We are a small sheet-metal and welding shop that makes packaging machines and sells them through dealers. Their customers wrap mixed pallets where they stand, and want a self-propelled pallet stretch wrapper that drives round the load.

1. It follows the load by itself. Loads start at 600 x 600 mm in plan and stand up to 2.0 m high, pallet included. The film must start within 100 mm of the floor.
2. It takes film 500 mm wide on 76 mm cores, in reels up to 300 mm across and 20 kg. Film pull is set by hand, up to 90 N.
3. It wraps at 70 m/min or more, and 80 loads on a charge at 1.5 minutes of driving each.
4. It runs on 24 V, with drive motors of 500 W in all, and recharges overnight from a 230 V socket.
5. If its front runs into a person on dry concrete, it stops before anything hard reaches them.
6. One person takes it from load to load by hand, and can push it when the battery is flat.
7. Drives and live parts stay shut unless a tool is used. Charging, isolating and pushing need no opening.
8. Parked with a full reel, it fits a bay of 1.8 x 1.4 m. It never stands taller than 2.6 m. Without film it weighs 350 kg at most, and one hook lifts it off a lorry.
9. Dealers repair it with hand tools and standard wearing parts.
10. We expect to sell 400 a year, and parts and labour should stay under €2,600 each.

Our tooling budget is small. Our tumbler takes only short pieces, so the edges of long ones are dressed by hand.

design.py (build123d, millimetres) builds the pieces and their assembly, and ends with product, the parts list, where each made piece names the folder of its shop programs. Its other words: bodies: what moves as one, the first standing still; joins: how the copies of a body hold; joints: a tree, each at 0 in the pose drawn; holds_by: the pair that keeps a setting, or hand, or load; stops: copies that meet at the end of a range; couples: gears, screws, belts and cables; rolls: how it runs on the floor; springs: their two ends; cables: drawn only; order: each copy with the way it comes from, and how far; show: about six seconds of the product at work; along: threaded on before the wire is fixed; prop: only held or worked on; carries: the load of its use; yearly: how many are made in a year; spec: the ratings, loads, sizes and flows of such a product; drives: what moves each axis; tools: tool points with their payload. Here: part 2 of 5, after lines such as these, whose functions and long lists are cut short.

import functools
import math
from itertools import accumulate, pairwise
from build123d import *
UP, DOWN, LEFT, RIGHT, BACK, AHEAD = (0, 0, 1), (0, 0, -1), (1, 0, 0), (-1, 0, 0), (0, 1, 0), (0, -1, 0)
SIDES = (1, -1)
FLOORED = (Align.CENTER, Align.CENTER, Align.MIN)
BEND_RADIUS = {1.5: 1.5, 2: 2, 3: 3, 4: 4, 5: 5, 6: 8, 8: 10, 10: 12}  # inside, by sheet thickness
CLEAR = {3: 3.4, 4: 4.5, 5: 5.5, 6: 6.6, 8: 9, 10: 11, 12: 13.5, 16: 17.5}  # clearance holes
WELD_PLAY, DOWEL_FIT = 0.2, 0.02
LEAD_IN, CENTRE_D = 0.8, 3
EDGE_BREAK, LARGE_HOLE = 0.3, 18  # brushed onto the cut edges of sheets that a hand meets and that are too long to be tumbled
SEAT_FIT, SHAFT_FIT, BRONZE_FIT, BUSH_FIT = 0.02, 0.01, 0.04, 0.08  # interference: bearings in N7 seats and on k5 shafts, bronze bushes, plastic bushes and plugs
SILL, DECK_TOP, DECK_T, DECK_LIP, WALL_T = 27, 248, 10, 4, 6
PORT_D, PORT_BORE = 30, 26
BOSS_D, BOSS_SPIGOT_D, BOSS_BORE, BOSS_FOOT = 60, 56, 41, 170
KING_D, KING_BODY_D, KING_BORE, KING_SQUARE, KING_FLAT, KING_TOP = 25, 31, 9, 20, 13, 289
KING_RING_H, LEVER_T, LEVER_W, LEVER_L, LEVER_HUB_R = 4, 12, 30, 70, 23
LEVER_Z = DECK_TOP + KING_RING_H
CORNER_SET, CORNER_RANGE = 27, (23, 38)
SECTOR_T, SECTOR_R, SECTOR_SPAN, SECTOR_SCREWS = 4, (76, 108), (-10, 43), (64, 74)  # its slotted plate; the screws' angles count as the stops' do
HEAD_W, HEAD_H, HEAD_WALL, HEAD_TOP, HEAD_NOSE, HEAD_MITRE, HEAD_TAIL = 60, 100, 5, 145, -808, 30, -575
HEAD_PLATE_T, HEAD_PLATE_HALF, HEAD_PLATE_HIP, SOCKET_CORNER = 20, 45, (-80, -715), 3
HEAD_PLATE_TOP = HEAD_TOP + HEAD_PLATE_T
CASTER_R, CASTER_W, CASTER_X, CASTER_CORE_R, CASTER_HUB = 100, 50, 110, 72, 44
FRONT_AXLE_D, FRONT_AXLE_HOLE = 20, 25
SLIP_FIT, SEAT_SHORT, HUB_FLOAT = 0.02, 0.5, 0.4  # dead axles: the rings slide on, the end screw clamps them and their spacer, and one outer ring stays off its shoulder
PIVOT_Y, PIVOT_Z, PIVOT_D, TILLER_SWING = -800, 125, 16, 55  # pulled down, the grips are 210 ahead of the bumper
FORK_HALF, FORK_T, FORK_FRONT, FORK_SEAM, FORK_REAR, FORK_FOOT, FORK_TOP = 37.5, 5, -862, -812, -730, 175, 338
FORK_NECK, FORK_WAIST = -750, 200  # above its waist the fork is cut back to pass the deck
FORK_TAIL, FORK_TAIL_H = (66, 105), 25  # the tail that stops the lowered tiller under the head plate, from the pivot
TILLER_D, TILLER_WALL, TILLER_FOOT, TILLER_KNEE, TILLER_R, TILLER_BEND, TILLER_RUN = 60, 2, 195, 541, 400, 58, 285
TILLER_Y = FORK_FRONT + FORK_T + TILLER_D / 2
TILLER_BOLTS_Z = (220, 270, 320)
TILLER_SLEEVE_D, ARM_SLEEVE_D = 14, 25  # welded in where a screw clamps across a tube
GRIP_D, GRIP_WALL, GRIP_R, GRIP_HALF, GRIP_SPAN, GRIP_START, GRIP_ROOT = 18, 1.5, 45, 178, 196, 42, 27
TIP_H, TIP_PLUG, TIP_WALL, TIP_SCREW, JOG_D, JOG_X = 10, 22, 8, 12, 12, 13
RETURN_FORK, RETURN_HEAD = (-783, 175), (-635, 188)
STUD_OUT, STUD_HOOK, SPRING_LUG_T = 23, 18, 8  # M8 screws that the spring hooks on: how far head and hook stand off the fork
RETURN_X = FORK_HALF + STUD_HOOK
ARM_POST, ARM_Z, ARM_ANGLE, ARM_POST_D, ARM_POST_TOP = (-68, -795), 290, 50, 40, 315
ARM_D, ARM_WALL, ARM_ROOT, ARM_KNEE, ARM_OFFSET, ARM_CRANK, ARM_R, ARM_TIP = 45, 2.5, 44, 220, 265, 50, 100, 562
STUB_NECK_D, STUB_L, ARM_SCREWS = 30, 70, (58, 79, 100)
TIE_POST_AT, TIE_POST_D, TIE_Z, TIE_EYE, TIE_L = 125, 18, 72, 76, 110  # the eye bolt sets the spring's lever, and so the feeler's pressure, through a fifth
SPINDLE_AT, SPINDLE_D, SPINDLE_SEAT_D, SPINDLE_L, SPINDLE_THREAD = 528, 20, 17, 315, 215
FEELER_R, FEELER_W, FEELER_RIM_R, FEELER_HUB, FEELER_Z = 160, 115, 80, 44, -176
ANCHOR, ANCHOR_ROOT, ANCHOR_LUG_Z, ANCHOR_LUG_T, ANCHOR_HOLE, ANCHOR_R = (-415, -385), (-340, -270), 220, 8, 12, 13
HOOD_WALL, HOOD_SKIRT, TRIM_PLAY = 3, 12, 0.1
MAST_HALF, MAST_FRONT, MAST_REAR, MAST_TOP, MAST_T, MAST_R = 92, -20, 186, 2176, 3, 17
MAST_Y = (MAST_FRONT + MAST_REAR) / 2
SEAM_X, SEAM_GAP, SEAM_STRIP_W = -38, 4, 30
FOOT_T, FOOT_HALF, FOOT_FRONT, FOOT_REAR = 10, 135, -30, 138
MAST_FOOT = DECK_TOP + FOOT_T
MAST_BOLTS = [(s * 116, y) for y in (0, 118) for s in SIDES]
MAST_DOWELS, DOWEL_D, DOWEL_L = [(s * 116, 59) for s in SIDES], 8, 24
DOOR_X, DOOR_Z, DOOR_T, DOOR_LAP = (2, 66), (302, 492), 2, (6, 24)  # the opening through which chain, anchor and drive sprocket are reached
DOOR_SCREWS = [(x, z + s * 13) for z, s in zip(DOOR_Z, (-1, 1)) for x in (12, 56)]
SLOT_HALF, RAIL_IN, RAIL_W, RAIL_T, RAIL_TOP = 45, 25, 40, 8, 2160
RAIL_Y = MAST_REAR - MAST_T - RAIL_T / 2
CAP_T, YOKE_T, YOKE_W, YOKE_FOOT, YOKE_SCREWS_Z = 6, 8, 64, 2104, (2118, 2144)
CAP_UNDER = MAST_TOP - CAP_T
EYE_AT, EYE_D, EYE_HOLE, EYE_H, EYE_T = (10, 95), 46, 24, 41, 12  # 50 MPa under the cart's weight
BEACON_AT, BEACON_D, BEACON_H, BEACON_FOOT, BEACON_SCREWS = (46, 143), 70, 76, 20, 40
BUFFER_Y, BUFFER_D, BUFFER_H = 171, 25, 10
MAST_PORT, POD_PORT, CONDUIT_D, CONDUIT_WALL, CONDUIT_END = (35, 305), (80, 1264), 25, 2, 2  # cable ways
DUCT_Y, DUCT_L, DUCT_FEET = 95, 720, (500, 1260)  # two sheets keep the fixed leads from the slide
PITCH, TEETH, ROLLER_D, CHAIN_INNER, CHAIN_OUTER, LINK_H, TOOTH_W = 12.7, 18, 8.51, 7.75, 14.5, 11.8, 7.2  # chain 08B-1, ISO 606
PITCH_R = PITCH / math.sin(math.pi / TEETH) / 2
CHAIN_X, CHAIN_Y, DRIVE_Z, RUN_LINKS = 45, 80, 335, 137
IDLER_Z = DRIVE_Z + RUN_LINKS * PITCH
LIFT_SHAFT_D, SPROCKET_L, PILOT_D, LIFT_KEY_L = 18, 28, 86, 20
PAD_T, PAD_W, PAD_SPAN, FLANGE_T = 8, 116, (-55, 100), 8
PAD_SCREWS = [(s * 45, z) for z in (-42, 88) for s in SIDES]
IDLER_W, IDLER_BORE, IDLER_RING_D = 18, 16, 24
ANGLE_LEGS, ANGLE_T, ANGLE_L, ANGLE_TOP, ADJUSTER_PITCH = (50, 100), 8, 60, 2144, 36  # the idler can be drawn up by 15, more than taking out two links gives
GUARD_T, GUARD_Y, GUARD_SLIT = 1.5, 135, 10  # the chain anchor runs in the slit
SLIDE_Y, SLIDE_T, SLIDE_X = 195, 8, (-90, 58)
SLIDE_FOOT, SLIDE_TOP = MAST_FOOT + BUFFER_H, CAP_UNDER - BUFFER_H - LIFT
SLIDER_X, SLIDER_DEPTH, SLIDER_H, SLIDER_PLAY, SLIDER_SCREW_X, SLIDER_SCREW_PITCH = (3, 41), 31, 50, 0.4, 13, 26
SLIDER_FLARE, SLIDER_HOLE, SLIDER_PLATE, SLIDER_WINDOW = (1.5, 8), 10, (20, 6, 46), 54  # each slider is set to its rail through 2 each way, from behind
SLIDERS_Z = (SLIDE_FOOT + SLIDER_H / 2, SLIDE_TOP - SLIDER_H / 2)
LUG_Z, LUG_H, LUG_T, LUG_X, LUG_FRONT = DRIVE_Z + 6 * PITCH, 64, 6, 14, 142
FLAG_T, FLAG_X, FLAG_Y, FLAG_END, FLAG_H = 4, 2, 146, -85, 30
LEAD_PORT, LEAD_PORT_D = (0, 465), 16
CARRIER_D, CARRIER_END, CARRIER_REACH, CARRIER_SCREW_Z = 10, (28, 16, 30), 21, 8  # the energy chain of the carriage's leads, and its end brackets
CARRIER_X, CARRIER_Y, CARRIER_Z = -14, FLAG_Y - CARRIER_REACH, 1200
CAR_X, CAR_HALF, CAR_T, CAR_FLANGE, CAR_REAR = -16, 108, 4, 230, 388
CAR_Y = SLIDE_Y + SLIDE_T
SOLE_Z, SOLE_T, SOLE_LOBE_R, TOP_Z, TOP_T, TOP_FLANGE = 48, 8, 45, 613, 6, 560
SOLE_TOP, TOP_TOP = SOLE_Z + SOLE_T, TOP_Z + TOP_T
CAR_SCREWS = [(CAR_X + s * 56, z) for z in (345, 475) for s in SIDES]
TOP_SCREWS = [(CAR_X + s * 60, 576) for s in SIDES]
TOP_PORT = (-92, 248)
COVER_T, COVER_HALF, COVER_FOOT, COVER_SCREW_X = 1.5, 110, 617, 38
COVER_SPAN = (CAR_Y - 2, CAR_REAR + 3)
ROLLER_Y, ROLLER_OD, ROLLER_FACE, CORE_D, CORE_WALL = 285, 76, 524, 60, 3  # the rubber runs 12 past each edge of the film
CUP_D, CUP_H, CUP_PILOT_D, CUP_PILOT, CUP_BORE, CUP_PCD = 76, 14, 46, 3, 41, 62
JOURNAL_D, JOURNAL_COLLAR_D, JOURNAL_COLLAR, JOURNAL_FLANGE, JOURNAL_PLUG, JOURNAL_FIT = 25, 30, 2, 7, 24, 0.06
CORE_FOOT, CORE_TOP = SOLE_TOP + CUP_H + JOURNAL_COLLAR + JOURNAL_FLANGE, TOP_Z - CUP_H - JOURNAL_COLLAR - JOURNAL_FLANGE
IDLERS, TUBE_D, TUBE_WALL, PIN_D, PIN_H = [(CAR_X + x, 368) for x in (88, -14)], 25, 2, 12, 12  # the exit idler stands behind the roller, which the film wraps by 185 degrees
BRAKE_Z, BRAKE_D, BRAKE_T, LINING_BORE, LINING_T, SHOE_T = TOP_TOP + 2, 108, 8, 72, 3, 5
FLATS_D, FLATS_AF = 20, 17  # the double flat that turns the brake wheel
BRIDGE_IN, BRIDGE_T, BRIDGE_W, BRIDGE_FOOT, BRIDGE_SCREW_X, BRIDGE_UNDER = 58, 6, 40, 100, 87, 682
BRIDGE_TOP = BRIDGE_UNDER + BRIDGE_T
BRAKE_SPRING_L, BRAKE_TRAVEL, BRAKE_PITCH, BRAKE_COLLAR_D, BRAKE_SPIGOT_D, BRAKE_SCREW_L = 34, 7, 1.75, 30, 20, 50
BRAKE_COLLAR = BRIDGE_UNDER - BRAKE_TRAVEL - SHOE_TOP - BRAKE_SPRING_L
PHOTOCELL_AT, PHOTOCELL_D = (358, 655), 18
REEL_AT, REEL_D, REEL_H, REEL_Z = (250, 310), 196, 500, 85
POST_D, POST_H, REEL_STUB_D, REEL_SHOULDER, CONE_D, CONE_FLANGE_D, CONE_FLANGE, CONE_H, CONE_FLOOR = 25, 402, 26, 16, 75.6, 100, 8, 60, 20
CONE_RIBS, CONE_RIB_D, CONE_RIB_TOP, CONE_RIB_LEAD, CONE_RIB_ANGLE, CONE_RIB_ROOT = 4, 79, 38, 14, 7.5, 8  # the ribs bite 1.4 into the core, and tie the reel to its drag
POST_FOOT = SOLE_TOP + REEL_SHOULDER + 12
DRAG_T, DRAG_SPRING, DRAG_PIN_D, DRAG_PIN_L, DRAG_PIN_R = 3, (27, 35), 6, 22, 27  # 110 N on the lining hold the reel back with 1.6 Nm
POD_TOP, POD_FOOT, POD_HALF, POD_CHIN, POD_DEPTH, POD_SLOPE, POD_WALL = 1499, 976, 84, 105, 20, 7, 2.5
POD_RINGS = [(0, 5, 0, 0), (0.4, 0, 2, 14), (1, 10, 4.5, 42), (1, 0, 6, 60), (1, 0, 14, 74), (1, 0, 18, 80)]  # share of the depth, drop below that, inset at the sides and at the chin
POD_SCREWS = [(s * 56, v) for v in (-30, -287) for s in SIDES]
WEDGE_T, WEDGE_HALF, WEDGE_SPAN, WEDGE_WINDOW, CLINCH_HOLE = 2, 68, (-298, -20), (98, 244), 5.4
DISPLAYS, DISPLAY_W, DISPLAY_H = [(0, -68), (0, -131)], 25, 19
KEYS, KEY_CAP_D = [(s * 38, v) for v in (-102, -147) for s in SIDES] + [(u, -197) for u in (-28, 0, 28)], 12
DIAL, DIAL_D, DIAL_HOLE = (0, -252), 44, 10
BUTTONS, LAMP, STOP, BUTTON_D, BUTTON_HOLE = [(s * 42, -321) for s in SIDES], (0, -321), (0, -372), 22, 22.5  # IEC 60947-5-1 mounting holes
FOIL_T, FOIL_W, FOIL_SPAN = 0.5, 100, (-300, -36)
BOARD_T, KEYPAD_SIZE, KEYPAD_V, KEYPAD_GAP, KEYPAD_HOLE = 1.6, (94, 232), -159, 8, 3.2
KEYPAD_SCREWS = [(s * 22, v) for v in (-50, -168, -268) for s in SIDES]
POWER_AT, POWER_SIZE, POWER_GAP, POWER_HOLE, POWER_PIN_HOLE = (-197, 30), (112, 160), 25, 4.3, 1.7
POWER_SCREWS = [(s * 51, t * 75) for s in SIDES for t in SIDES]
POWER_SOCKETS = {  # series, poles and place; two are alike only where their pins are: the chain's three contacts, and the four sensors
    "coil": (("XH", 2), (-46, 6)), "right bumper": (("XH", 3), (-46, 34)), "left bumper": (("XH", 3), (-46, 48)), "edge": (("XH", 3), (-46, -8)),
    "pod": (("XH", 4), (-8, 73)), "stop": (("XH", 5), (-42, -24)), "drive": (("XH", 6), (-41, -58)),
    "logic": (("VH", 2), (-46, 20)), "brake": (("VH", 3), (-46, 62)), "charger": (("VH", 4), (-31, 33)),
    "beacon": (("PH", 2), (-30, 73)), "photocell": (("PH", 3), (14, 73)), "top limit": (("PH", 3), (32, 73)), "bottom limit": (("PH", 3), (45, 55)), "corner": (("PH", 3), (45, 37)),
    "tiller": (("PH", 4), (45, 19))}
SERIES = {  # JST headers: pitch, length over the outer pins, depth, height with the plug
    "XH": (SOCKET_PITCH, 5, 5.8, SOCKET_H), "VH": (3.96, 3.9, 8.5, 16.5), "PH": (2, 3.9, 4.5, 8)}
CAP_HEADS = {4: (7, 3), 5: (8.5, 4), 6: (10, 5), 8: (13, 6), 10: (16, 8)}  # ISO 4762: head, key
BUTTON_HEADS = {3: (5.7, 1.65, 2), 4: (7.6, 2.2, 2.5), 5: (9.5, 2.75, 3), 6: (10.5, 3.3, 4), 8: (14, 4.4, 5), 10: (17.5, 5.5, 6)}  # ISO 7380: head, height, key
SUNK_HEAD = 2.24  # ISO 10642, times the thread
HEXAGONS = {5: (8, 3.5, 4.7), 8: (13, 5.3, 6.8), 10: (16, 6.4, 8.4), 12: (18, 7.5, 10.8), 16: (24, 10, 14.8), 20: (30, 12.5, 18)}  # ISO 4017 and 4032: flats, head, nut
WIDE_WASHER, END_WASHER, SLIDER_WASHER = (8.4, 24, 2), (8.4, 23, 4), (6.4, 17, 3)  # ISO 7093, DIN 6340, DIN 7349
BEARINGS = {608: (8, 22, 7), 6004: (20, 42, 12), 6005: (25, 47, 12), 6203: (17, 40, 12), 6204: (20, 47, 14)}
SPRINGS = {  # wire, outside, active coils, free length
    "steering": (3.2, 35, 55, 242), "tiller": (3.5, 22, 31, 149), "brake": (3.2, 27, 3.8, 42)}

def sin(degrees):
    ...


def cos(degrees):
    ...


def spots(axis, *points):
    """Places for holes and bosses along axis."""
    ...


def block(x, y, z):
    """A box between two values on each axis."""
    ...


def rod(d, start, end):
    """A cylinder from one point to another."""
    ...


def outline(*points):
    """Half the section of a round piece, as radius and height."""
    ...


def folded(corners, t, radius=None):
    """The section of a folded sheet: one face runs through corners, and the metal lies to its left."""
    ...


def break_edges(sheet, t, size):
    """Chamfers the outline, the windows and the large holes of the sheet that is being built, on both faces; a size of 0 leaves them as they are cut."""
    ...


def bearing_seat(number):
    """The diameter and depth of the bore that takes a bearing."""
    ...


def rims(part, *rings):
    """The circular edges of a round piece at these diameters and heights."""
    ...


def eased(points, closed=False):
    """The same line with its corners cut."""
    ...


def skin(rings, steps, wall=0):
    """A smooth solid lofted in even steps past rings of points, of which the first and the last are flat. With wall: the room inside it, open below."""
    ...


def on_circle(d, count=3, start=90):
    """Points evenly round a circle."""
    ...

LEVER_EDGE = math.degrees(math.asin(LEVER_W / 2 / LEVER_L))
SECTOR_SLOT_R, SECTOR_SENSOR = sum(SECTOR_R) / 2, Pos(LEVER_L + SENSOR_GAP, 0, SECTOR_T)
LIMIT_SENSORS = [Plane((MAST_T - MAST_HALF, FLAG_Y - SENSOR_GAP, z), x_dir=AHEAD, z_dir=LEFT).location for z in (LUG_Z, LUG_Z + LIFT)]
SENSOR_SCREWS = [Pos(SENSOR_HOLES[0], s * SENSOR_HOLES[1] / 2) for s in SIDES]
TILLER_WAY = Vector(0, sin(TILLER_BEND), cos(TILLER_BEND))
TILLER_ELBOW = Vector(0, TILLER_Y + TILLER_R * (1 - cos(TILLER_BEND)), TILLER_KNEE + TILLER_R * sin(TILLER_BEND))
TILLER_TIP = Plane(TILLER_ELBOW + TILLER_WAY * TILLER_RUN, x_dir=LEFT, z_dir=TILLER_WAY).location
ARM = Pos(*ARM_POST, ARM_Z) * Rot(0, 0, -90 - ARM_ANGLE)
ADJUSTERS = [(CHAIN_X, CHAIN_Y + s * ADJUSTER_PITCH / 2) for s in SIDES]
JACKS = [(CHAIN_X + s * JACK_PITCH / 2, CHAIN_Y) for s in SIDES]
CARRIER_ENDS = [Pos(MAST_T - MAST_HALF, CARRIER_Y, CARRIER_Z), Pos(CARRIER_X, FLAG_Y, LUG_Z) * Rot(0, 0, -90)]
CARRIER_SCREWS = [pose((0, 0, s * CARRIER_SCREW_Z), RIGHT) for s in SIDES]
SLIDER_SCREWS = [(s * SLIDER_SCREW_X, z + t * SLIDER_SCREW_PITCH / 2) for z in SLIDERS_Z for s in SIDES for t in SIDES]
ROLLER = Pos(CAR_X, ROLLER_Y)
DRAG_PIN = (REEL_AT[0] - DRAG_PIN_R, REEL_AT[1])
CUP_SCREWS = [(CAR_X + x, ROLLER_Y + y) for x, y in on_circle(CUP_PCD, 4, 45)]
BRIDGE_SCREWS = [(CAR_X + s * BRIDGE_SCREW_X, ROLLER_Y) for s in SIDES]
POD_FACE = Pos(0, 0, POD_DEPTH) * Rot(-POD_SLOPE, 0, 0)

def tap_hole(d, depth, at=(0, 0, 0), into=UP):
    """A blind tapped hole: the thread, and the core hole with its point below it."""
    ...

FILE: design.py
def make_kingpin():
    shoulder, neck, thread, top = (z - HEAD_TOP for z in (BOSS_FOOT, LEVER_Z - 0.5, LEVER_Z + LEVER_T - 0.5, KING_TOP))
    with BuildPart() as pin:
        for d, height in ((KING_BODY_D, shoulder), (KING_D, thread), (16, top)):
            Cylinder(d / 2, height, align=FLOORED)
        with Locations((0, 0, thread)):  # thread relief
            Cylinder(16 / 2, 3, align=FLOORED, mode=Mode.SUBTRACT)
            Cylinder(13.4 / 2, 3, align=FLOORED)
        Hole(KING_BORE / 2)
        chamfer(rims(pin, (KING_BODY_D, 0), (KING_D, thread), (16, top)), LEAD_IN)
        chamfer(rims(pin, (KING_BORE, 0), (KING_BORE, top)), LEAD_IN / 2)
        with BuildSketch(Plane.XY.offset(neck)):  # the square that carries the stop lever
            Circle(KING_BODY_D / 2)
            Rectangle(KING_SQUARE, KING_SQUARE, mode=Mode.SUBTRACT)
        extrude(amount=thread - neck, mode=Mode.SUBTRACT)
        add(block((KING_FLAT, KING_BODY_D), (-KING_BODY_D, KING_BODY_D), (0, HEAD_PLATE_T + 1)), mode=Mode.SUBTRACT)
    return pin.part


def make_front_axle():
    shoulder, end, seat = CASTER_X - CASTER_HUB / 2, CASTER_X + CASTER_HUB / 2 - SEAT_SHORT, FRONT_AXLE_D - SLIP_FIT
    with BuildPart() as axle:
        Cylinder(FRONT_AXLE_HOLE / 2, 2 * shoulder)
        Cylinder(seat / 2, 2 * end)
        chamfer(rims(axle, (seat, end), (seat, -end)), LEAD_IN)
        for s in SIDES:
            add(tap_hole(8, 18, (0, 0, s * end), (0, 0, -s)), mode=Mode.SUBTRACT)
    return axle.part


def make_spring_lug():
    y, z = RETURN_HEAD
    with BuildPart() as lug:
        with BuildSketch(Plane.YZ) as side:
            Polygon((y - 22, HEAD_PLATE_TOP), (y + 22, HEAD_PLATE_TOP), (y + 13, z + 13), (y - 13, z + 13), align=None)
            fillet(side.vertices().group_by(Axis.Y)[-1], 10)
            with Locations(RETURN_HEAD):
                Circle(8 / 2, mode=Mode.SUBTRACT)
        extrude(amount=SPRING_LUG_T)
    return lug.part


def make_arm_post():
    with BuildPart() as post:
        with Locations((0, 0, HEAD_PLATE_TOP - ARM_Z)):
            Cylinder(ARM_POST_D / 2, ARM_POST_TOP - HEAD_PLATE_TOP, align=FLOORED)
        with spots(LEFT, (0, 0, 0)):
            Hole(STUB_NECK_D / 2)
    return post.part


def make_arm_stub():
    spigot, start, end = ARM_D - 2 * ARM_WALL - 0.3, -ARM_POST_D / 2 + 2, ARM_ROOT + STUB_L
    with BuildPart() as stub:
        add(rod(STUB_NECK_D - WELD_PLAY, (0, 0, start), (0, 0, ARM_ROOT)))
        add(rod(spigot, (0, 0, ARM_ROOT), (0, 0, end)))
        chamfer(rims(stub, (spigot, end), (STUB_NECK_D - WELD_PLAY, start)), LEAD_IN)
        for at in ARM_SCREWS:
            add(tap_hole(8, 21, (spigot / 2, 0, at), RIGHT), mode=Mode.SUBTRACT)
    return stub.part


def kingpin_ring(length):
    with BuildPart() as ring:
        Cylinder(KING_BODY_D / 2, length, align=FLOORED)
        Hole((KING_D + 0.2) / 2)
    return ring.part


def make_kingpin_spacer():
    return kingpin_ring(KING_RING_H)


def make_kingpin_sleeve():  # it keeps the nut's pull off the balls
    return kingpin_ring(DECK_TOP - BOSS_FOOT - 2 * BEARINGS[6005][2])


def hub_spacer(number, hub):
    """The sleeve between a wheel's two inner rings."""
    bore, _, width = BEARINGS[number]
    return tube_length(bore + 6, 2.9, hub - 2 * width)


def make_front_spacer():
    return hub_spacer(6204, CASTER_HUB)


def make_feeler_spacer():
    return hub_spacer(6203, FEELER_HUB)


def flatted(d, across, along):
    """The hole that fits the flats of a shaft."""
    with BuildSketch() as hole:
        Circle(d / 2 + 0.15)
        Rectangle(across + 0.3, along + 0.3, mode=Mode.INTERSECT)
    return hole.sketch


def make_stop_lever():
    with BuildPart() as lever:
        with BuildSketch():
            Rectangle(LEVER_W, LEVER_L, align=(Align.CENTER, Align.MIN))
            Circle(LEVER_L, mode=Mode.INTERSECT)
            Circle(LEVER_HUB_R)
            add(flatted(KING_D, KING_SQUARE, KING_SQUARE), mode=Mode.SUBTRACT)
        extrude(amount=LEVER_T)
    return lever.part


def make_switch_plate():  # it swings about the kingpin's axis under its two screws
    (inner, outer), (start, end) = SECTOR_R, SECTOR_SPAN
    near, far = (screw - angle - LEVER_EDGE for screw, angle in zip(SECTOR_SCREWS, CORNER_RANGE[::-1]))
    with BuildPart() as plate:
        with BuildSketch(Plane.XZ.rotated((0, 0, -end))):
            with Locations((inner, 0)):
                Rectangle(outer - inner, SECTOR_T, align=Align.MIN)
        revolve(axis=Axis.Z, revolution_arc=end - start)
        with BuildSketch():
            SlotArc(Edge.make_circle(SECTOR_SLOT_R, start_angle=-far, end_angle=-near), CLEAR[5])
        extrude(amount=SECTOR_T, dir=UP, mode=Mode.SUBTRACT)
        with spots(DOWN, *[tuple((SECTOR_SENSOR * at).position)[:2] for at in SENSOR_SCREWS]):
            CounterSinkHole(CLEAR[4] / 2, 4 * SUNK_HEAD / 2, counter_sink_angle=90)
    return plate.part


# ---- Tiller ----

def make_fork_front():
    with BuildPart() as front:
        section = folded([(-FORK_HALF, FORK_SEAM), (-FORK_HALF, FORK_FRONT), (FORK_HALF, FORK_FRONT), (FORK_HALF, FORK_SEAM)], FORK_T)
        extrude(Pos(0, 0, FORK_FOOT) * section, FORK_TOP - FORK_FOOT, dir=UP)
        with spots(BACK, *[(0, FORK_FRONT, z) for z in TILLER_BOLTS_Z]):
            Hole(CLEAR[8] / 2)
    return front.part


def lowered(behind, above):
    """The point of the upright fork that lies so far behind and above the pivot when the tiller is down."""
    return (PIVOT_Y + behind * cos(TILLER_SWING) + above * sin(TILLER_SWING), PIVOT_Z - behind * sin(TILLER_SWING) + above * cos(TILLER_SWING))


def make_fork_cheek():
    (root, tip), under = FORK_TAIL, HEAD_TOP - PIVOT_Z
    chin, heel, shoulder = (PIVOT_Y - 30, PIVOT_Z - 18), lowered(tip, under - FORK_TAIL_H), [(FORK_NECK, FORK_TOP - 38), (FORK_NECK - 35, FORK_TOP)]
    with BuildPart() as cheek:
        with BuildSketch(Plane.YZ) as side:
            Polygon((FORK_SEAM, FORK_TOP), (FORK_SEAM, FORK_FOOT), (FORK_FRONT + 2 * FORK_T, FORK_FOOT), chin, heel, lowered(tip, under), lowered(root, under),
                    (FORK_REAR - 4, PIVOT_Z), (FORK_REAR, HEAD_TOP), (FORK_REAR, FORK_WAIST), (FORK_NECK, FORK_WAIST + 15), *shoulder, align=None)
            fillet([side.vertices().sort_by_distance(corner)[0] for corner in (chin, heel, *shoulder)], 8)
            with Locations((PIVOT_Y, PIVOT_Z)):
                Circle(PIVOT_D / 2 + 0.15, mode=Mode.SUBTRACT)
            with Locations(RETURN_FORK):
                Circle(CLEAR[8] / 2, mode=Mode.SUBTRACT)
        extrude(amount=FORK_T)
    return cheek.part


def centre_hole(top):
    """The lathe centre in the end of a pin."""
    return Solid.revolve(outline((0, top), (CENTRE_D / 2, top), (0, top - CENTRE_D / 2)), 360, Axis.Z)


def make_tiller_pin():
    shank, end = 2 * FORK_HALF - 0.3, 2 * FORK_HALF + 19
    with BuildPart() as pin:
        add(rod(26, (0, 0, -4), (0, 0, 0)))
        Cylinder(PIVOT_D / 2 - 0.02, shank, align=FLOORED)
        Cylinder(9.6 / 2, end, align=FLOORED)  # thread relief
        add(rod(12, (0, 0, shank + 2.7), (0, 0, end)))
        chamfer(rims(pin, (26, -4), (PIVOT_D - 0.04, shank), (12, end)), LEAD_IN)
        add(centre_hole(end), mode=Mode.SUBTRACT)
    return pin.part


def make_tiller_tube():
    with BuildPart() as tube:
        with BuildLine() as path:
            Line((0, TILLER_Y, TILLER_FOOT), (0, TILLER_Y, TILLER_KNEE))
            TangentArc((0, TILLER_Y, TILLER_KNEE), TILLER_ELBOW, tangent=UP)
            Line(TILLER_ELBOW, TILLER_TIP.position)
        with BuildSketch(Plane((0, TILLER_Y, TILLER_FOOT))):
            Circle(TILLER_D / 2)
            Circle(TILLER_D / 2 - TILLER_WALL, mode=Mode.SUBTRACT)
        sweep(path=path.wire())
        with spots(BACK, *[(0, TILLER_Y, z) for z in TILLER_BOLTS_Z]):
            Hole(TILLER_SLEEVE_D / 2, TILLER_D)
        with spots(LEFT, *[TILLER_ELBOW + TILLER_WAY * at for at in (GRIP_START, GRIP_START + GRIP_SPAN)]):
            Hole(GRIP_D / 2)
        with Locations(TILLER_TIP * Pos(0, TILLER_D / 2, -TIP_SCREW) * Rot(90, 0, 0)):
            Hole(CLEAR[4] / 2, 2 * TILLER_WALL)
    return tube.part


def make_tiller_sleeve():
    return tube_length(TILLER_SLEEVE_D, (TILLER_SLEEVE_D - CLEAR[8]) / 2, TILLER_D)


def make_grip_loop():
    half = GRIP_SPAN / 2
    with BuildPart() as loop:
        with BuildLine() as path:
            FilletPolyline((GRIP_ROOT, -half), (GRIP_HALF, -half), (GRIP_HALF, half), (GRIP_ROOT, half), radius=GRIP_R)
        with BuildSketch(Plane((GRIP_ROOT, -half), z_dir=LEFT)):
            Circle(GRIP_D / 2)
            Circle(GRIP_D / 2 - GRIP_WALL, mode=Mode.SUBTRACT)
        sweep(path=path.wire())
    return loop.part


def make_tiller_cap():
    plug = TILLER_D - 2 * TILLER_WALL - 0.4
    with BuildPart() as cap:
        Cylinder(TILLER_D / 2, TIP_H, align=FLOORED)
        add(rod(plug, (0, 0, -TIP_PLUG), (0, 0, 0)))
        add(rod(plug - 2 * TIP_WALL, (0, 0, -TIP_PLUG), (0, 0, 2)), mode=Mode.SUBTRACT)
        chamfer(rims(cap, (TILLER_D, TIP_H)), 3)
        chamfer(rims(cap, (plug, -TIP_PLUG)), LEAD_IN)
        with GridLocations(2 * JOG_X, 0, 2, 1):
            Hole(JOG_D / 2)
        with spots(BACK, (0, plug / 2, -TIP_SCREW)):
            Hole(4 / 2, TIP_WALL + 2)
    return cap.part


# ---- Feeler ----

def make_feeler_arm():
    elbow = ARM_KNEE + ARM_OFFSET * cos(ARM_CRANK) / sin(ARM_CRANK)
    with BuildPart() as arm:
        with BuildLine() as path:
            FilletPolyline((ARM_ROOT, 0), (ARM_KNEE, 0), (elbow, -ARM_OFFSET), (ARM_TIP, -ARM_OFFSET), radius=ARM_R)
        with BuildSketch(Plane.YZ.offset(ARM_ROOT)):
            Circle(ARM_D / 2)
            Circle(ARM_D / 2 - ARM_WALL, mode=Mode.SUBTRACT)
        sweep(path=path.wire())
        with Locations((SPINDLE_AT, -ARM_OFFSET)):
            Hole(ARM_SLEEVE_D / 2, ARM_D)
        with Locations((TIE_POST_AT, 0, ARM_D / 2)):
            Hole(TIE_POST_D / 2, ARM_D / 3)
        with Locations(*[(at, 0, -ARM_D / 2) for at in ARM_SCREWS]):
            Hole(CLEAR[8] / 2, ARM_D / 3)
    return arm.part


def make_arm_sleeve():
    return tube_length(ARM_SLEEVE_D, (ARM_SLEEVE_D - SPINDLE_D - 1) / 2, ARM_D)


def make_tie_post():
    with BuildPart() as post:
        add(rod(TIE_POST_D, (0, 0, ARM_D / 2 - 2 * ARM_WALL), (0, 0, TIE_Z + 13)))
        with spots(LEFT, (0, 0, TIE_Z)):
            Hole(10.5 / 2)
    return post.part


def make_feeler_spindle():
    thread, seat = SPINDLE_L - SPINDLE_THREAD, SPINDLE_SEAT_D - SLIP_FIT
    with BuildPart() as spindle:
        add(rod(seat, (0, 0, SEAT_SHORT), (0, 0, FEELER_HUB)))
        add(rod(SPINDLE_D, (0, 0, FEELER_HUB), (0, 0, thread - 5)))
        add(rod(16.6, (0, 0, thread - 5), (0, 0, thread)))  # thread relief
        add(rod(SPINDLE_D, (0, 0, thread), (0, 0, SPINDLE_L)))
        chamfer(rims(spindle, (seat, SEAT_SHORT)), LEAD_IN)
        chamfer(rims(spindle, (SPINDLE_D, SPINDLE_L)), 1.6)
        add(tap_hole(8, 18, (0, 0, SEAT_SHORT)), mode=Mode.SUBTRACT)
        add(tap_hole(8, 18, (0, 0, SPINDLE_L), DOWN), mode=Mode.SUBTRACT)
    return spindle.part


# ---- Mast: two folded halves on a foot, one weldment ----

def mast_half(side):
    """The left (1) or right (-1) half, from the seam round to the carriage's slot, with the holes that both have."""
    corners = [(SEAM_X + side * SEAM_GAP / 2, MAST_FRONT), (side * MAST_HALF, MAST_FRONT), (side * MAST_HALF, MAST_REAR), (side * SLOT_HALF, MAST_REAR)]
    with BuildPart() as half:
        extrude(Pos(0, 0, MAST_FOOT) * folded(corners[::side], MAST_T, MAST_R), CAP_UNDER - MAST_FOOT, dir=UP)
        with spots(LEFT, *[(0, MAST_Y, z) for z in YOKE_SCREWS_Z]):
            Hole(CLEAR[8] / 2)
    return half.part


def door_outline(wider=0, higher=0):
    """The mast's service opening, or so much more on each side."""
    with BuildSketch(Plane.XZ) as face:
        with Locations((sum(DOOR_X) / 2, sum(DOOR_Z) / 2)):
            RectangleRounded(DOOR_X[1] - DOOR_X[0] + 2 * wider, DOOR_Z[1] - DOOR_Z[0] + 2 * higher, 10)
    return face.sketch


def make_mast_left(edge=EDGE_BREAK):
    with BuildPart() as half:
        add(mast_half(1))
        with spots(LEFT, (0, CHAIN_Y, DRIVE_Z)):  # the drive sprocket passes here
            Hole(PILOT_D / 2 + 1)
        with spots(LEFT, (0, *POD_PORT)):
            Hole((CONDUIT_D + WELD_PLAY) / 2)
        extrude(Pos(0, MAST_FRONT) * door_outline(), MAST_T, dir=BACK, mode=Mode.SUBTRACT)
        with spots(BACK, *[(x, MAST_FRONT, z) for x, z in DOOR_SCREWS]):
            Hole(CLINCH_HOLE / 2, 2 * MAST_T)
        break_edges(half.part, MAST_T, edge)
    return half.part


def make_mast_hatch():
    with BuildPart() as hatch:
        extrude(door_outline(*DOOR_LAP), DOOR_T, dir=AHEAD)
        with spots(BACK, *[(x, 0, z) for x, z in DOOR_SCREWS]):
            Hole(CLEAR[4] / 2)
    return hatch.part

def make_mast_right(edge=EDGE_BREAK):
    with BuildPart() as half:
        add(mast_half(-1))
        with spots(LEFT, (0, *MAST_PORT)):
            Hole(PORT_D / 2)
        with Locations(*[sensor * p for sensor in LIMIT_SENSORS for p in SENSOR_SCREWS], *[CARRIER_ENDS[0] * p for p in CARRIER_SCREWS]):
            Hole(CLEAR[4] / 2, 2 * MAST_T)
        break_edges(half.part, MAST_T, edge)
    return half.part


def make_seam_strip():
    with BuildPart() as strip:
        Box(SEAM_STRIP_W, MAST_T, CAP_UNDER - MAST_FOOT, align=(Align.CENTER, Align.MIN, Align.MIN))
    return strip.part


def make_guide_rail():  # both are welded into the closed mast last, clamped to one gauge bar
    with BuildPart() as rail:
        Box(RAIL_W, RAIL_T, RAIL_TOP - MAST_FOOT, align=FLOORED)
    return rail.part


def make_chain_guard():  # with the guard strip it shuts the chain off from the slot, but for a slit that no finger passes
    with BuildPart() as guard:
        section = folded([(0, MAST_FRONT + MAST_T), (0, GUARD_Y), (CHAIN_X - GUARD_SLIT / 2, GUARD_Y)], GUARD_T)
        extrude(Pos(0, 0, MAST_FOOT) * section, RAIL_TOP - MAST_FOOT, dir=UP)
        with spots(LEFT, (0, *POD_PORT)):
            Hole((CONDUIT_D + WELD_PLAY) / 2, 2 * GUARD_T)
    return guard.part


def make_lead_tube():  # the pod's leads and their plugs pass in it between the chain's two runs
    return tube_length(CONDUIT_D, CONDUIT_WALL, MAST_HALF + GUARD_T + 2 * CONDUIT_END)


def make_lead_guard():
    with BuildPart() as guard:
        Box(MAST_HALF - MAST_T - GUARD_T - 1, GUARD_T, DUCT_L, align=(Align.MAX, Align.MIN, Align.MIN))
    return guard.part


def make_guard_strip():
    with BuildPart() as strip:
        Box(MAST_HALF - MAST_T - CHAIN_X - GUARD_SLIT / 2, GUARD_T, RAIL_TOP - MAST_FOOT, align=Align.MIN)
    return strip.part


def make_mast_foot():
    with BuildPart() as foot:
        with BuildSketch() as plan:
            with Locations((0, FOOT_FRONT)):
                Rectangle(2 * FOOT_HALF, FOOT_REAR - FOOT_FRONT, align=(Align.CENTER, Align.MIN))
                Rectangle(2 * MAST_HALF + 14, MAST_REAR + 6 - FOOT_FRONT, align=(Align.CENTER, Align.MIN))
            fillet(plan.vertices(), 8)
        extrude(amount=FOOT_T)
        with Locations(*MAST_BOLTS):
            Hole(CLEAR[10] / 2)
        with Locations(*MAST_DOWELS):
            Hole(DOWEL_D / 2 + 0.1)
        with Locations((0, BUFFER_Y)):
            Hole(6 / 2)
    return foot.part


def make_motor_pad():
    with BuildPart() as pad:
        with BuildSketch():
            with Locations((0, sum(PAD_SPAN) / 2)):
                RectangleRounded(PAD_W, PAD_SPAN[1] - PAD_SPAN[0], 8)
        extrude(amount=PAD_T)
        Hole(PILOT_D / 2 + 0.15)
        with Locations(*PAD_SCREWS):
            Hole(6 / 2)
    return pad.part


def make_pod_wedge():
    low, high = WEDGE_SPAN
    with BuildPart() as wedge:
        section = folded([(WEDGE_HALF, -4 * POD_DEPTH), (WEDGE_HALF, 0), (-WEDGE_HALF, 0), (-WEDGE_HALF, -4 * POD_DEPTH)], WEDGE_T)
        extrude(Plane.XZ.offset(-low) * section, high - low, dir=BACK)
        split(bisect_by=Plane((POD_FACE * Pos(0, 0, -POD_WALL)).inverse()))
        with BuildSketch():
            with Locations((0, KEYPAD_V)):
                RectangleRounded(*WEDGE_WINDOW, 3)
        extrude(amount=-WEDGE_T, mode=Mode.SUBTRACT)
        with Locations(*POD_SCREWS):
            Hole(CLINCH_HOLE / 2)
    return wedge.part


def make_mast_cap():
    with BuildPart() as cap:
        with BuildSketch():
            with Locations((0, MAST_Y)):
                RectangleRounded(2 * MAST_HALF, MAST_REAR - MAST_FRONT, MAST_R + MAST_T)
        extrude(amount=CAP_T)
        with Locations(*ADJUSTERS, *JACKS):
            Hole(CLEAR[8] / 2)
        with Locations(BEACON_AT):
            Hole(LEAD_PORT_D / 2)
            with GridLocations(BEACON_SCREWS, 0, 2, 1):
                Hole(CLEAR[5] / 2)
        with Locations((0, BUFFER_Y)):
            Hole(6 / 2)
    return cap.part


def make_cap_yoke():
    half, drop = MAST_HALF - MAST_T - 0.3, YOKE_FOOT - CAP_UNDER
    with BuildPart() as yoke:
        extrude(Plane.XZ * folded([(half, drop), (half, 0), (-half, 0), (-half, drop)], YOKE_T), YOKE_W / 2, both=True)
        with Locations(*[(x, y - MAST_Y) for x, y in ADJUSTERS]):
            Hole(CLEAR[8] / 2)
        with Locations(*[(x, y - MAST_Y) for x, y in JACKS]):
            Hole(8 / 2)
        with spots(LEFT, *[(0, 0, z - CAP_UNDER) for z in YOKE_SCREWS_Z]):
            Hole(8 / 2)
    return yoke.part


def make_lifting_eye():
    with BuildPart() as eye:
        with BuildSketch(Plane.XZ):
            Rectangle(EYE_D, EYE_H, align=(Align.CENTER, Align.MIN))
            with Locations((0, EYE_H)):
                Circle(EYE_D / 2)
                Circle(EYE_HOLE / 2, mode=Mode.SUBTRACT)
        extrude(amount=EYE_T / 2, both=True)
    return eye.part


# ---- Lift ----

def make_idler_bracket():  # a length of steel angle
    web, leg = ANGLE_LEGS
    with BuildPart() as bracket:
        with BuildSketch(Plane.XZ):
            Polygon((0, 0), (web, 0), (web, ANGLE_T), (ANGLE_T, ANGLE_T), (ANGLE_T, leg), (0, leg), align=None)
        extrude(amount=ANGLE_L / 2, both=True)
        with spots(LEFT, (0, 0, ANGLE_TOP - IDLER_Z)):
            Hole(IDLER_BORE / 2 + 0.25)
        with Locations(*[(ANGLE_T + IDLER_W / 2, s * ADJUSTER_PITCH / 2) for s in SIDES]):
            Hole(8 / 2)
    return bracket.part


def make_slide_plate():
    with BuildPart() as plate:
        with BuildSketch(Plane.XZ):
            with Locations((SLIDE_X[0], SLIDE_FOOT)):
                RectangleRounded(SLIDE_X[1] - SLIDE_X[0], SLIDE_TOP - SLIDE_FOOT, 10, align=Align.MIN)
            reach = [(CARRIER_X, LUG_Z + s * CARRIER_SCREW_Z) for s in SIDES]  # for a key
            for d, points in ((SLIDER_HOLE, SLIDER_SCREWS), (8, CAR_SCREWS), (LEAD_PORT_D, [LEAD_PORT]), (CLEAR[8], reach)):
                with Locations(*points):
                    Circle(d / 2, mode=Mode.SUBTRACT)
        extrude(amount=-SLIDE_T)
    return plate.part


def slider_flank():
    """One flank of the slider's groove, flared at both mouths: how far from the rail's middle, and at what height."""
    wall, (flare, lead) = RAIL_T / 2 + SLIDER_PLAY, SLIDER_FLARE
    return [(wall + flare, -SLIDER_H / 2), (wall, lead - SLIDER_H / 2), (wall, SLIDER_H / 2 - lead), (wall + flare, SLIDER_H / 2)]


def make_slider():
    with BuildPart() as slider:
        add(block(SLIDER_X, (-SLIDER_DEPTH, 0), (-SLIDER_H / 2, SLIDER_H / 2)))
        with BuildSketch(Plane.YZ.offset(RAIL_IN - SLIDER_PLAY)):
            Polygon(*[(RAIL_Y - SLIDE_Y + s * y, s * z) for s in SIDES for y, z in slider_flank()], align=None)
        extrude(amount=RAIL_W, mode=Mode.SUBTRACT)
        with spots(BACK, *[(SLIDER_SCREW_X, 0, s * SLIDER_SCREW_PITCH / 2) for s in SIDES]):
            Hole(CLEAR[6] / 2)
    return slider.part


def make_slider_plate():  # the nut of a slider's two screws
    with BuildPart() as plate:
        Box(*SLIDER_PLATE, align=(Align.CENTER, Align.MAX, Align.CENTER))
        with spots(BACK, *[(0, 0, s * SLIDER_SCREW_PITCH / 2) for s in SIDES]):
            Hole(6 / 2)
    return plate.part


def make_chain_arm():
    with BuildPart() as arm:
        extrude(folded([(LUG_X, SLIDE_Y), (LUG_X, LUG_FRONT), (CHAIN_X + 16, LUG_FRONT)], LUG_T), LUG_H / 2, both=True)
    return arm.part


def make_chain_anchor():  # it stands between the chain's side plates, and two of the chain's pins pass through it
    line = CHAIN_Y + PITCH_R
    with BuildPart() as anchor:
        with BuildSketch(Plane.YZ) as side:
            with Locations((line - 6, 0)):
                Rectangle(LUG_FRONT - line + 6, 3 * PITCH, align=(Align.MIN, Align.CENTER))
            fillet(side.vertices().group_by(Axis.X)[0], 5)
            with Locations(*[(line, s * PITCH) for s in SIDES]):
                Circle(4.5 / 2, mode=Mode.SUBTRACT)
        extrude(amount=LUG_T / 2, both=True)
    return anchor.part


def make_limit_flag():
    with BuildPart() as flag:
        extrude(folded([(FLAG_END, FLAG_Y), (FLAG_X, FLAG_Y), (FLAG_X, SLIDE_Y)], FLAG_T), FLAG_H / 2, both=True)
        with spots(BACK, *[(CARRIER_X, FLAG_Y, s * CARRIER_SCREW_Z) for s in SIDES]):
            Hole(CLEAR[4] / 2)
    return flag.part


# ---- Film carriage ----

def make_carriage_back(edge=EDGE_BREAK):
    left, right = CAR_X + CAR_HALF, CAR_X - CAR_HALF
    with BuildPart() as back:
        extrude(Pos(0, 0, SOLE_TOP) * folded([(right, CAR_FLANGE), (right, CAR_Y), (left, CAR_Y), (left, CAR_FLANGE)], CAR_T), TOP_TOP - SOLE_TOP, dir=UP)
        for d, points in ((CLEAR[8], CAR_SCREWS), (CLEAR[6], TOP_SCREWS), (LEAD_PORT_D, [LEAD_PORT])):
            with spots(BACK, *[(x, CAR_Y, z) for x, z in points]):
                Hole(d / 2)
        with BuildSketch(Plane.XZ.offset(-CAR_Y)):  # round the sliders' screws
            with Locations(*[(0, z) for z in SLIDERS_Z]):
                RectangleRounded(SLIDER_WINDOW, SLIDER_WINDOW, 8)
        extrude(amount=-CAR_T, mode=Mode.SUBTRACT)
        break_edges(back.part, CAR_T, edge)
    return back.part


def sole_plan(inset=0):
    """The outline of the carriage's sole, or one so far inside it."""
    left, right, (x, y) = CAR_X + CAR_HALF, CAR_X - CAR_HALF, REEL_AT
    with BuildSketch() as plan:
        Polygon((right, CAR_Y), (left, CAR_Y), (x + SOLE_LOBE_R, y - SOLE_LOBE_R + 10), (x + SOLE_LOBE_R, y + SOLE_LOBE_R - 5), (left, CAR_REAR), (right, CAR_REAR), align=None)
        if inset:
            offset(amount=-inset, kind=Kind.INTERSECTION)
        fillet(plan.vertices().group_by(Axis.X)[-1], 35 - inset)
        fillet(plan.vertices().group_by(Axis.X)[0], 8 - inset / 4)
    return plan.sketch


def make_carriage_sole(edge=EDGE_BREAK):
    with BuildPart() as sole:
        extrude(sole_plan(), SOLE_T, dir=UP)
        with Locations(TOP_PORT):
            Hole(LEAD_PORT_D / 2)
        with Locations(DRAG_PIN):
            Hole((DRAG_PIN_D - DOWEL_FIT) / 2)
        with Locations(ROLLER):
            Hole(CUP_PILOT_D / 2 + 0.1)
        with spots(DOWN, *CUP_SCREWS):
            CounterSinkHole(CLEAR[5] / 2, 5 * SUNK_HEAD / 2, counter_sink_angle=90)
        with Locations(*IDLERS):
            Hole(CLEAR[5] / 2)
        with Locations(REEL_AT):
            Hole(CLEAR[10] / 2)
        break_edges(sole.part, SOLE_T, edge)
    return sole.part


def make_carriage_top():
    front, neck, shoulder = CAR_Y + CAR_T, CAR_HALF - CAR_T - BEND_RADIUS[CAR_T] - 1, CAR_FLANGE + 2
    with BuildPart() as top:
        extrude(Plane.YZ.offset(CAR_X) * folded([(shoulder, TOP_TOP), (front, TOP_TOP), (front, TOP_FLANGE)], TOP_T), neck, both=True)
        with BuildSketch(Plane.XY.offset(TOP_Z)):
            with Locations((CAR_X, shoulder)):
                RectangleRounded(2 * CAR_HALF - 2, CAR_REAR - shoulder, 4, align=(Align.CENTER, Align.MIN))
        extrude(amount=TOP_T)
        with spots(BACK, *[(x, front, z) for x, z in TOP_SCREWS]):
            Hole(6 / 2)
        with Locations(Pos(0, 0, TOP_TOP)):
            with Locations(*CUP_SCREWS):
                CounterSinkHole(CLEAR[5] / 2, 5 * SUNK_HEAD / 2, counter_sink_angle=90)
            for d, points in ((CUP_PILOT_D + 0.2, [ROLLER]), (CLEAR[5], IDLERS), (6, BRIDGE_SCREWS), (LEAD_PORT_D, [TOP_PORT])):
                with Locations(*points):
                    Hole(d / 2)
    return top.part


def make_head_cover():
    (front, rear), top, corner = COVER_SPAN, BRIDGE_TOP + COVER_T, COVER_T + BEND_RADIUS[COVER_T]
    with BuildPart() as cover:
        across = folded([(COVER_HALF, COVER_FOOT), (COVER_HALF, top), (-COVER_HALF, top), (-COVER_HALF, COVER_FOOT)], COVER_T)
        along = folded([(rear, COVER_FOOT), (rear, top), (front, top), (front, COVER_FOOT)], COVER_T)
        extrude(Plane.XZ.offset(-front - corner) * across, rear - front - 2 * corner, dir=BACK)
        extrude(Plane.YZ * along, COVER_HALF - corner, both=True)
        with Locations((0, ROLLER_Y, top)):
            Hole(BRAKE_COLLAR_D / 2)  # round the bridge's nut
            with GridLocations(2 * COVER_SCREW_X, 0, 2, 1):
                Hole(CLEAR[5] / 2)
        with spots(LEFT, (-COVER_HALF, *PHOTOCELL_AT)):
            Hole(PHOTOCELL_D / 2 + 0.25, 2 * COVER_T)
    return cover.part


def make_bearing_cup():
    seat, depth = bearing_seat(6005)
    with BuildPart() as cup:
        Cylinder(CUP_D / 2, CUP_H, align=FLOORED)
        add(rod(CUP_PILOT_D, (0, 0, -CUP_PILOT), (0, 0, 0)))
        Hole(CUP_BORE / 2)
        with Locations((0, 0, CUP_H)):
            Hole(seat / 2, depth)
        chamfer(rims(cup, (seat, CUP_H), (CUP_D, CUP_H), (CUP_PILOT_D, -CUP_PILOT)), LEAD_IN)
        with Locations(*on_circle(CUP_PCD, 4, 45)):
            Hole(5 / 2)
    return cup.part


def tube_length(d, wall, length):
    with BuildPart() as tube:
        with BuildSketch():
            Circle(d / 2)
            Circle(d / 2 - wall, mode=Mode.SUBTRACT)
        extrude(amount=length)
    return tube.part


def make_roller_core():
    return tube_length(CORE_D, CORE_WALL, CORE_TOP - CORE_FOOT)


def make_roller_sleeve():
    return tube_length(ROLLER_OD, (ROLLER_OD - CORE_D - 0.1) / 2, ROLLER_FACE)


def journal(length):
    """A roller's end: its flange stands on z = 0, the knurled plug is pressed into the core."""
    plug, shoulder = CORE_D - 2 * CORE_WALL + JOURNAL_FIT, JOURNAL_FLANGE + JOURNAL_COLLAR
    with BuildPart() as end:
        add(rod(plug, (0, 0, -JOURNAL_PLUG), (0, 0, 0)))
        for d, height in ((CORE_D, JOURNAL_FLANGE), (JOURNAL_COLLAR_D, shoulder), (JOURNAL_D + SHAFT_FIT, shoulder + length)):
            Cylinder(d / 2, height, align=FLOORED)
        chamfer(rims(end, (plug, -JOURNAL_PLUG), (JOURNAL_D + SHAFT_FIT, shoulder + length)), LEAD_IN)
    return end.part


def make_lower_journal():
    return journal(BEARINGS[6005][2])


def make_upper_journal():
    neck = BRAKE_Z - CORE_TOP
    with BuildPart() as end:
        add(journal(neck - JOURNAL_FLANGE - JOURNAL_COLLAR))
        with BuildSketch(Plane.XY.offset(neck)):
            Circle(FLATS_D / 2)
            Rectangle(FLATS_AF, 2 * FLATS_D, mode=Mode.INTERSECT)
        extrude(amount=BRAKE_T)
    return end.part


def make_brake_wheel():
    with BuildPart() as wheel:
        with BuildSketch():
            Circle(BRAKE_D / 2)
            add(flatted(FLATS_D, FLATS_AF, 2 * FLATS_D), mode=Mode.SUBTRACT)
        extrude(amount=BRAKE_T)
    return wheel.part


def make_brake_lining():
    return tube_length(BRAKE_D, (BRAKE_D - LINING_BORE) / 2, LINING_T)


def make_brake_shoe():  # its forked ends ride on the bridge's legs
    with BuildPart() as shoe:
        with BuildSketch():
            Circle(BRAKE_D / 2)
            RectangleRounded(2 * (BRIDGE_IN + BRIDGE_T + 4), BRIDGE_W + 24, 4)
            with GridLocations(2 * (BRIDGE_IN - 0.5) + BRIDGE_W, 0, 2, 1):
                Rectangle(BRIDGE_W, BRIDGE_W + 0.6, mode=Mode.SUBTRACT)
        extrude(amount=SHOE_T)
    return shoe.part


def make_brake_bridge():
    rise = BRIDGE_UNDER - TOP_TOP
    with BuildPart() as bridge:
        extrude(Plane.XZ * folded([(-BRIDGE_FOOT, 0), (-BRIDGE_IN, 0), (-BRIDGE_IN, rise), (BRIDGE_IN, rise), (BRIDGE_IN, 0), (BRIDGE_FOOT, 0)], BRIDGE_T), BRIDGE_W / 2, both=True)
        Hole(CLEAR[12] / 2)
        with GridLocations(2 * COVER_SCREW_X, 0, 2, 1):
            Hole(5 / 2)
        with GridLocations(2 * BRIDGE_SCREW_X, 0, 2, 1):
            Hole(CLEAR[6] / 2)
    return bridge.part


def make_brake_screw():
    top = BRAKE_COLLAR + BRAKE_SCREW_L
    with BuildPart() as screw:
        add(rod(BRAKE_SPIGOT_D, (0, 0, -8), (0, 0, 0)))
        Cylinder(BRAKE_COLLAR_D / 2, BRAKE_COLLAR, align=FLOORED)
        Cylinder(9.6 / 2, top, align=FLOORED)  # thread relief
        add(rod(12, (0, 0, BRAKE_COLLAR + 3), (0, 0, top)))
        chamfer(rims(screw, (BRAKE_SPIGOT_D, -8), (12, top)), LEAD_IN)
        add(centre_hole(top), mode=Mode.SUBTRACT)
    return screw.part


def make_idler_tube():
    seat, depth = bearing_seat(608)
    length = TOP_Z - SOLE_TOP - 2 * PIN_H
    with BuildPart() as tube:
        add(tube_length(TUBE_D, TUBE_WALL, length))
        with Locations((0, 0, 0), (0, 0, length)):
            Hole(seat / 2, depth)
    return tube.part


def make_idler_pin():
    bore, width = BEARINGS[608][0] + SHAFT_FIT / 2, BEARINGS[608][2]
    with BuildPart() as pin:
        Cylinder(PIN_D / 2, PIN_H, align=FLOORED)
        Cylinder(bore / 2, PIN_H + width, align=FLOORED)
        chamfer(rims(pin, (bore, PIN_H + width)), 0.5)
        add(tap_hole(5, 12), mode=Mode.SUBTRACT)
    return pin.part


def make_reel_post():
    with BuildPart() as post:
        Cylinder(POST_D / 2, POST_H, align=FLOORED)
        add(tap_hole(10, 26), mode=Mode.SUBTRACT)
        add(tap_hole(8, 22, (0, 0, POST_H), DOWN), mode=Mode.SUBTRACT)
    return post.part


def make_reel_stub():  # the post clamps the bearing's inner ring on it
    bore, top = BEARINGS[6004][0] + SHAFT_FIT, POST_FOOT - SOLE_TOP - 0.2
    with BuildPart() as stub:
        Cylinder(REEL_STUB_D / 2, REEL_SHOULDER, align=FLOORED)
        Cylinder(bore / 2, top, align=FLOORED)
        chamfer(rims(stub, (bore, top)), LEAD_IN)
        Hole(CLEAR[10] / 2)
    return stub.part


def cone_flutes():
    """The plan of what is milled away between the base cone's ribs."""
    pitch = 360 / CONE_RIBS
    with BuildSketch() as flutes:
        for k in range(CONE_RIBS):
            SlotArc(Edge.make_circle(CONE_D / 2 + CONE_RIB_ROOT, start_angle=k * pitch + CONE_RIB_ANGLE, end_angle=(k + 1) * pitch - CONE_RIB_ANGLE), 2 * CONE_RIB_ROOT)
    return flutes.sketch


def cone_ribs():
    """The ribs, on a plain spigot: a band that tapers out above, less the flutes."""
    with BuildPart() as ribs:
        revolve(outline((0, CONE_FLANGE), (CONE_RIB_D / 2, CONE_FLANGE), (CONE_RIB_D / 2, CONE_RIB_TOP - CONE_RIB_LEAD), (CONE_D / 2, CONE_RIB_TOP), (0, CONE_RIB_TOP)), Axis.Z)
        extrude(cone_flutes(), CONE_H, dir=UP, mode=Mode.SUBTRACT)
    return ribs.part


def make_base_cone():  # takes the 76 mm film core
    seat, depth = bearing_seat(6004)
    with BuildPart() as cone:
        Cylinder(CONE_FLANGE_D / 2, CONE_FLANGE, align=FLOORED)
        Cylinder(CONE_D / 2, CONE_H, align=FLOORED)
        chamfer(rims(cone, (CONE_D, CONE_H)), 12)
        add(cone_ribs())
        Hole(36 / 2)
        Hole(seat / 2, depth)
        chamfer(rims(cone, (seat, 0), (CONE_FLANGE_D, 0)), LEAD_IN)
    return cone.part


def make_drag_plate():  # it rides on the reel's stub, and a pin keeps it from turning
    with BuildPart() as plate:
        Cylinder(BRAKE_D / 2, DRAG_T, align=FLOORED)
        Hole(REEL_STUB_D / 2 + 0.25)
        with Locations((-DRAG_PIN_R, 0)):
            Hole(CLEAR[DRAG_PIN_D] / 2)
    return plate.part


def make_top_cone():  # steadies the film core
    with BuildPart() as cone:
        Cylinder(CONE_D / 2 - 0.5, CONE_H, align=FLOORED)
        chamfer(rims(cone, (CONE_D - 1, CONE_H)), 20)
        chamfer(rims(cone, (CONE_D - 1, 0)), 3)
        Hole(CLEAR[8] / 2)
        with Locations((0, 0, CONE_H)):
            Hole(WIDE_WASHER[1] / 2 + 0.5, CONE_H - CONE_FLOOR)
    return cone.part


# ---- Control pod ----

def pod_ring(share, drop, inset, chin):
    """An outline of the pod at a share of its depth: square above, half round below."""
    half, top, foot, corner = POD_HALF - inset, -inset, POD_FOOT - POD_TOP + chin, 26 - inset
    waist = POD_FOOT - POD_TOP + POD_CHIN + chin / 2
    side = [(half * sin(a), waist - (waist - foot) * cos(a)) for a in range(0, 91, 15)]
    side += [(half, waist + (top - corner - waist) * f) for f in (0.08, 0.25, 0.5, 0.75, 0.92, 1)]
    side += [(half - 0.2 * corner, top - 0.2 * corner), *(((half - corner) * f, top) for f in (1, 0.55, 0))]
    plan = eased([Vector(u, v) for u, v in side + [(-u, v) for u, v in side[-2:0:-1]]], closed=True)
    return [Vector(p.X, p.Y, share * (POD_DEPTH - p.Y * sin(POD_SLOPE) / cos(POD_SLOPE)) - drop) for p in plan]


@functools.cache
def pod_body(wall=0):
    return skin([pod_ring(*ring) for ring in POD_RINGS], 20, wall)


def make_pod_shell():
    with BuildPart() as shell:
        add(pod_body())
        add(pod_body(POD_WALL), mode=Mode.SUBTRACT)
        split(bisect_by=Plane.XY.offset(TRIM_PLAY))
        with BuildSketch(Plane(POD_FACE)):
            for d, points in ((BUTTON_HOLE, [*BUTTONS, LAMP, STOP]), (KEY_CAP_D + 1, KEYS), (DIAL_HOLE, [DIAL]), (CLEAR[4], POD_SCREWS)):
                with Locations(*points):
                    Circle(d / 2)
            with Locations(*DISPLAYS):
                RectangleRounded(DISPLAY_W + 3, DISPLAY_H + 3, 3)
        extrude(amount=2 * POD_WALL, both=True, mode=Mode.SUBTRACT)
        with Locations(*[POD_FACE * Pos(*p) for p in KEYPAD_SCREWS]):
            CounterSinkHole(CLEAR[3] / 2, 3 * SUNK_HEAD / 2, 2 * POD_WALL, counter_sink_angle=90)
    return shell.part


def make_keypad_foil():
    with BuildPart() as foil:
        with BuildSketch():
            with Locations((0, sum(FOIL_SPAN) / 2)):
                RectangleRounded(FOIL_W, FOIL_SPAN[1] - FOIL_SPAN[0], 12)
            for d, points in ((KEY_CAP_D + 1, KEYS), (DIAL_HOLE, [DIAL])):
                with Locations(*points):
                    Circle(d / 2, mode=Mode.SUBTRACT)
            with Locations(*DISPLAYS):
                Rectangle(DISPLAY_W + 1, DISPLAY_H + 1, mode=Mode.SUBTRACT)
        extrude(amount=FOIL_T)
    return foil.part


def bare_board(size, centre, screws, d):
    with BuildPart() as board:
        with BuildSketch():
            with Locations(centre):
                Rectangle(*size)
            with Locations(*screws):
                Circle(d / 2, mode=Mode.SUBTRACT)
        extrude(amount=BOARD_T)
    return board.part


def make_keypad_board():
    with BuildPart() as board:
        add(bare_board(KEYPAD_SIZE, (0, KEYPAD_V), KEYPAD_SCREWS, KEYPAD_HOLE))
        with Locations(DIAL):  # for the encoder's lugs
            with GridLocations(0, 11.2, 1, 2):
                Hole(2.6 / 2)
    return board.part


def make_power_board():
    with BuildPart() as board:
        add(bare_board(POWER_SIZE, (0, 0), POWER_SCREWS, POWER_HOLE))
        for (series, poles), at in POWER_SOCKETS.values():
            if series == "VH":
                with Locations(at), GridLocations(SERIES[series][0], 0, poles, 1):
                    Hole(POWER_PIN_HOLE / 2)
    return board.part


def coil(name, length):
    wire, outside = SPRINGS[name][:2]
    return tube_length(outside, wire, length)


def hooked(name):
    """A tension spring: its coils, and a hook in the xz plane at each end. Its length counts to the middle of the hooks' wire."""
    (wire, outside), length = SPRINGS[name][:2], FITTED[name]
    mean = outside - wire
    with BuildPart() as spring:
        with Locations((0, 0, mean - wire / 2)):
            add(coil(name, length - 2 * mean + wire))
        for end, way in ((0, 1), (length, -1)):
            with BuildLine(Plane.XZ) as path:
                CenterArc((0, end + way * mean / 2), mean / 2, 0, -way * 180)
                Line((-mean / 2, end + way * mean / 2), (-mean / 2, end + way * mean))
            with BuildSketch(Plane((mean / 2, 0, end + way * mean / 2))):
                Circle(0.49 * wire)
            sweep(path=path.wire())
        Box(2 * outside, 2 * outside, length, align=FLOORED, mode=Mode.INTERSECT)
    return spring.part


def hook_ends(name, one, other, offsets):
    """The ends of a tension spring whose hooks have their middles so far from two points, measured level."""
    level, mean = Vector(other.X - one.X, other.Y - one.Y).normalized(), SPRINGS[name][1] - SPRINGS[name][0]
    one, other = one + level * offsets[0], other - level * offsets[1]
    return one - (other - one).normalized() * mean / 2, other + (other - one).normalized() * mean / 2


STEERING_HOOKS = hook_ends("steering", (ARM * Pos(TIE_EYE, 0, TIE_Z)).position, Vector(*ANCHOR, ANCHOR_LUG_Z + ANCHOR_LUG_T / 2), (18, 19.4))
TILLER_HOOKS = hook_ends("tiller", Vector(RETURN_X, *RETURN_FORK), Vector(RETURN_X, *RETURN_HEAD), (3.3, 3.3))
FITTED = {"steering": round((STEERING_HOOKS[1] - STEERING_HOOKS[0]).length, 1), "tiller": round((TILLER_HOOKS[1] - TILLER_HOOKS[0]).length, 1), "brake": BRAKE_SPRING_L}


def make_steering_spring():
    return hooked("steering")


def make_tiller_spring():
    return hooked("tiller")


def make_brake_spring():
    return coil("brake", FITTED["brake"])


# ---- Standard parts ----

def hexagon(flats, low, high):
    return Solid.extrude(Face(Wire.make_polygon([(x, y, low) for x, y in on_circle(flats / cos(30), 6, 0)])), (0, 0, high - low))


def headed(head, d, length, key):
    """A socket screw with this head section."""
    top = max(z for _, z in head)
    with BuildPart() as screw:
        revolve(outline((0, -length), (d / 2, -length), *head, (0, top)), Axis.Z)
        add(hexagon(key, top - 0.33 * d, top), mode=Mode.SUBTRACT)
    return screw.part

@functools.cache
def cap_screw(d, length):
    head, key = CAP_HEADS[d]
    return headed([(d / 2, 0), (head / 2, 0), (head / 2, 0.9 * d), (0.45 * head, d)], d, length, key)


@functools.cache
def button_screw(d, length):
    head, height, key = BUTTON_HEADS[d]
    return headed([(d / 2, 0), (head / 2, 0), (head / 2, 0.15 * height), (0.4 * head, 0.6 * height), (0.62 * key, height)], d, length, key)


@functools.cache
def sunk_screw(d, length):
    return headed([(d / 2, d / 2 - d * SUNK_HEAD / 2), (d * SUNK_HEAD / 2, 0)], d, length, BUTTON_HEADS[d][2])


@functools.cache
def set_screw(d, length):
    return headed([(d / 2, 0)], d, length, d / 2)


@functools.cache
def bolt(d, length):
    with BuildPart() as hexagon_bolt:
        add(hexagon(HEXAGONS[d][0], 0, HEXAGONS[d][1]))
        add(rod(d, (0, 0, -length), (0, 0, 0)))
    return hexagon_bolt.part


@functools.cache
def nut(d, height=None, flats=None, locking=False):
    flats, height = flats or HEXAGONS[d][0], height or HEXAGONS[d][2]
    with BuildPart() as hexagon_nut:
        add(hexagon(flats, 0, height))
        if locking:
            Cylinder(0.45 * flats, height + 0.3 * d, align=FLOORED)
        Hole(d / 2)
    return hexagon_nut.part


@functools.cache
def washer(bore, d, t):
    return tube_length(d, (d - bore) / 2, t)
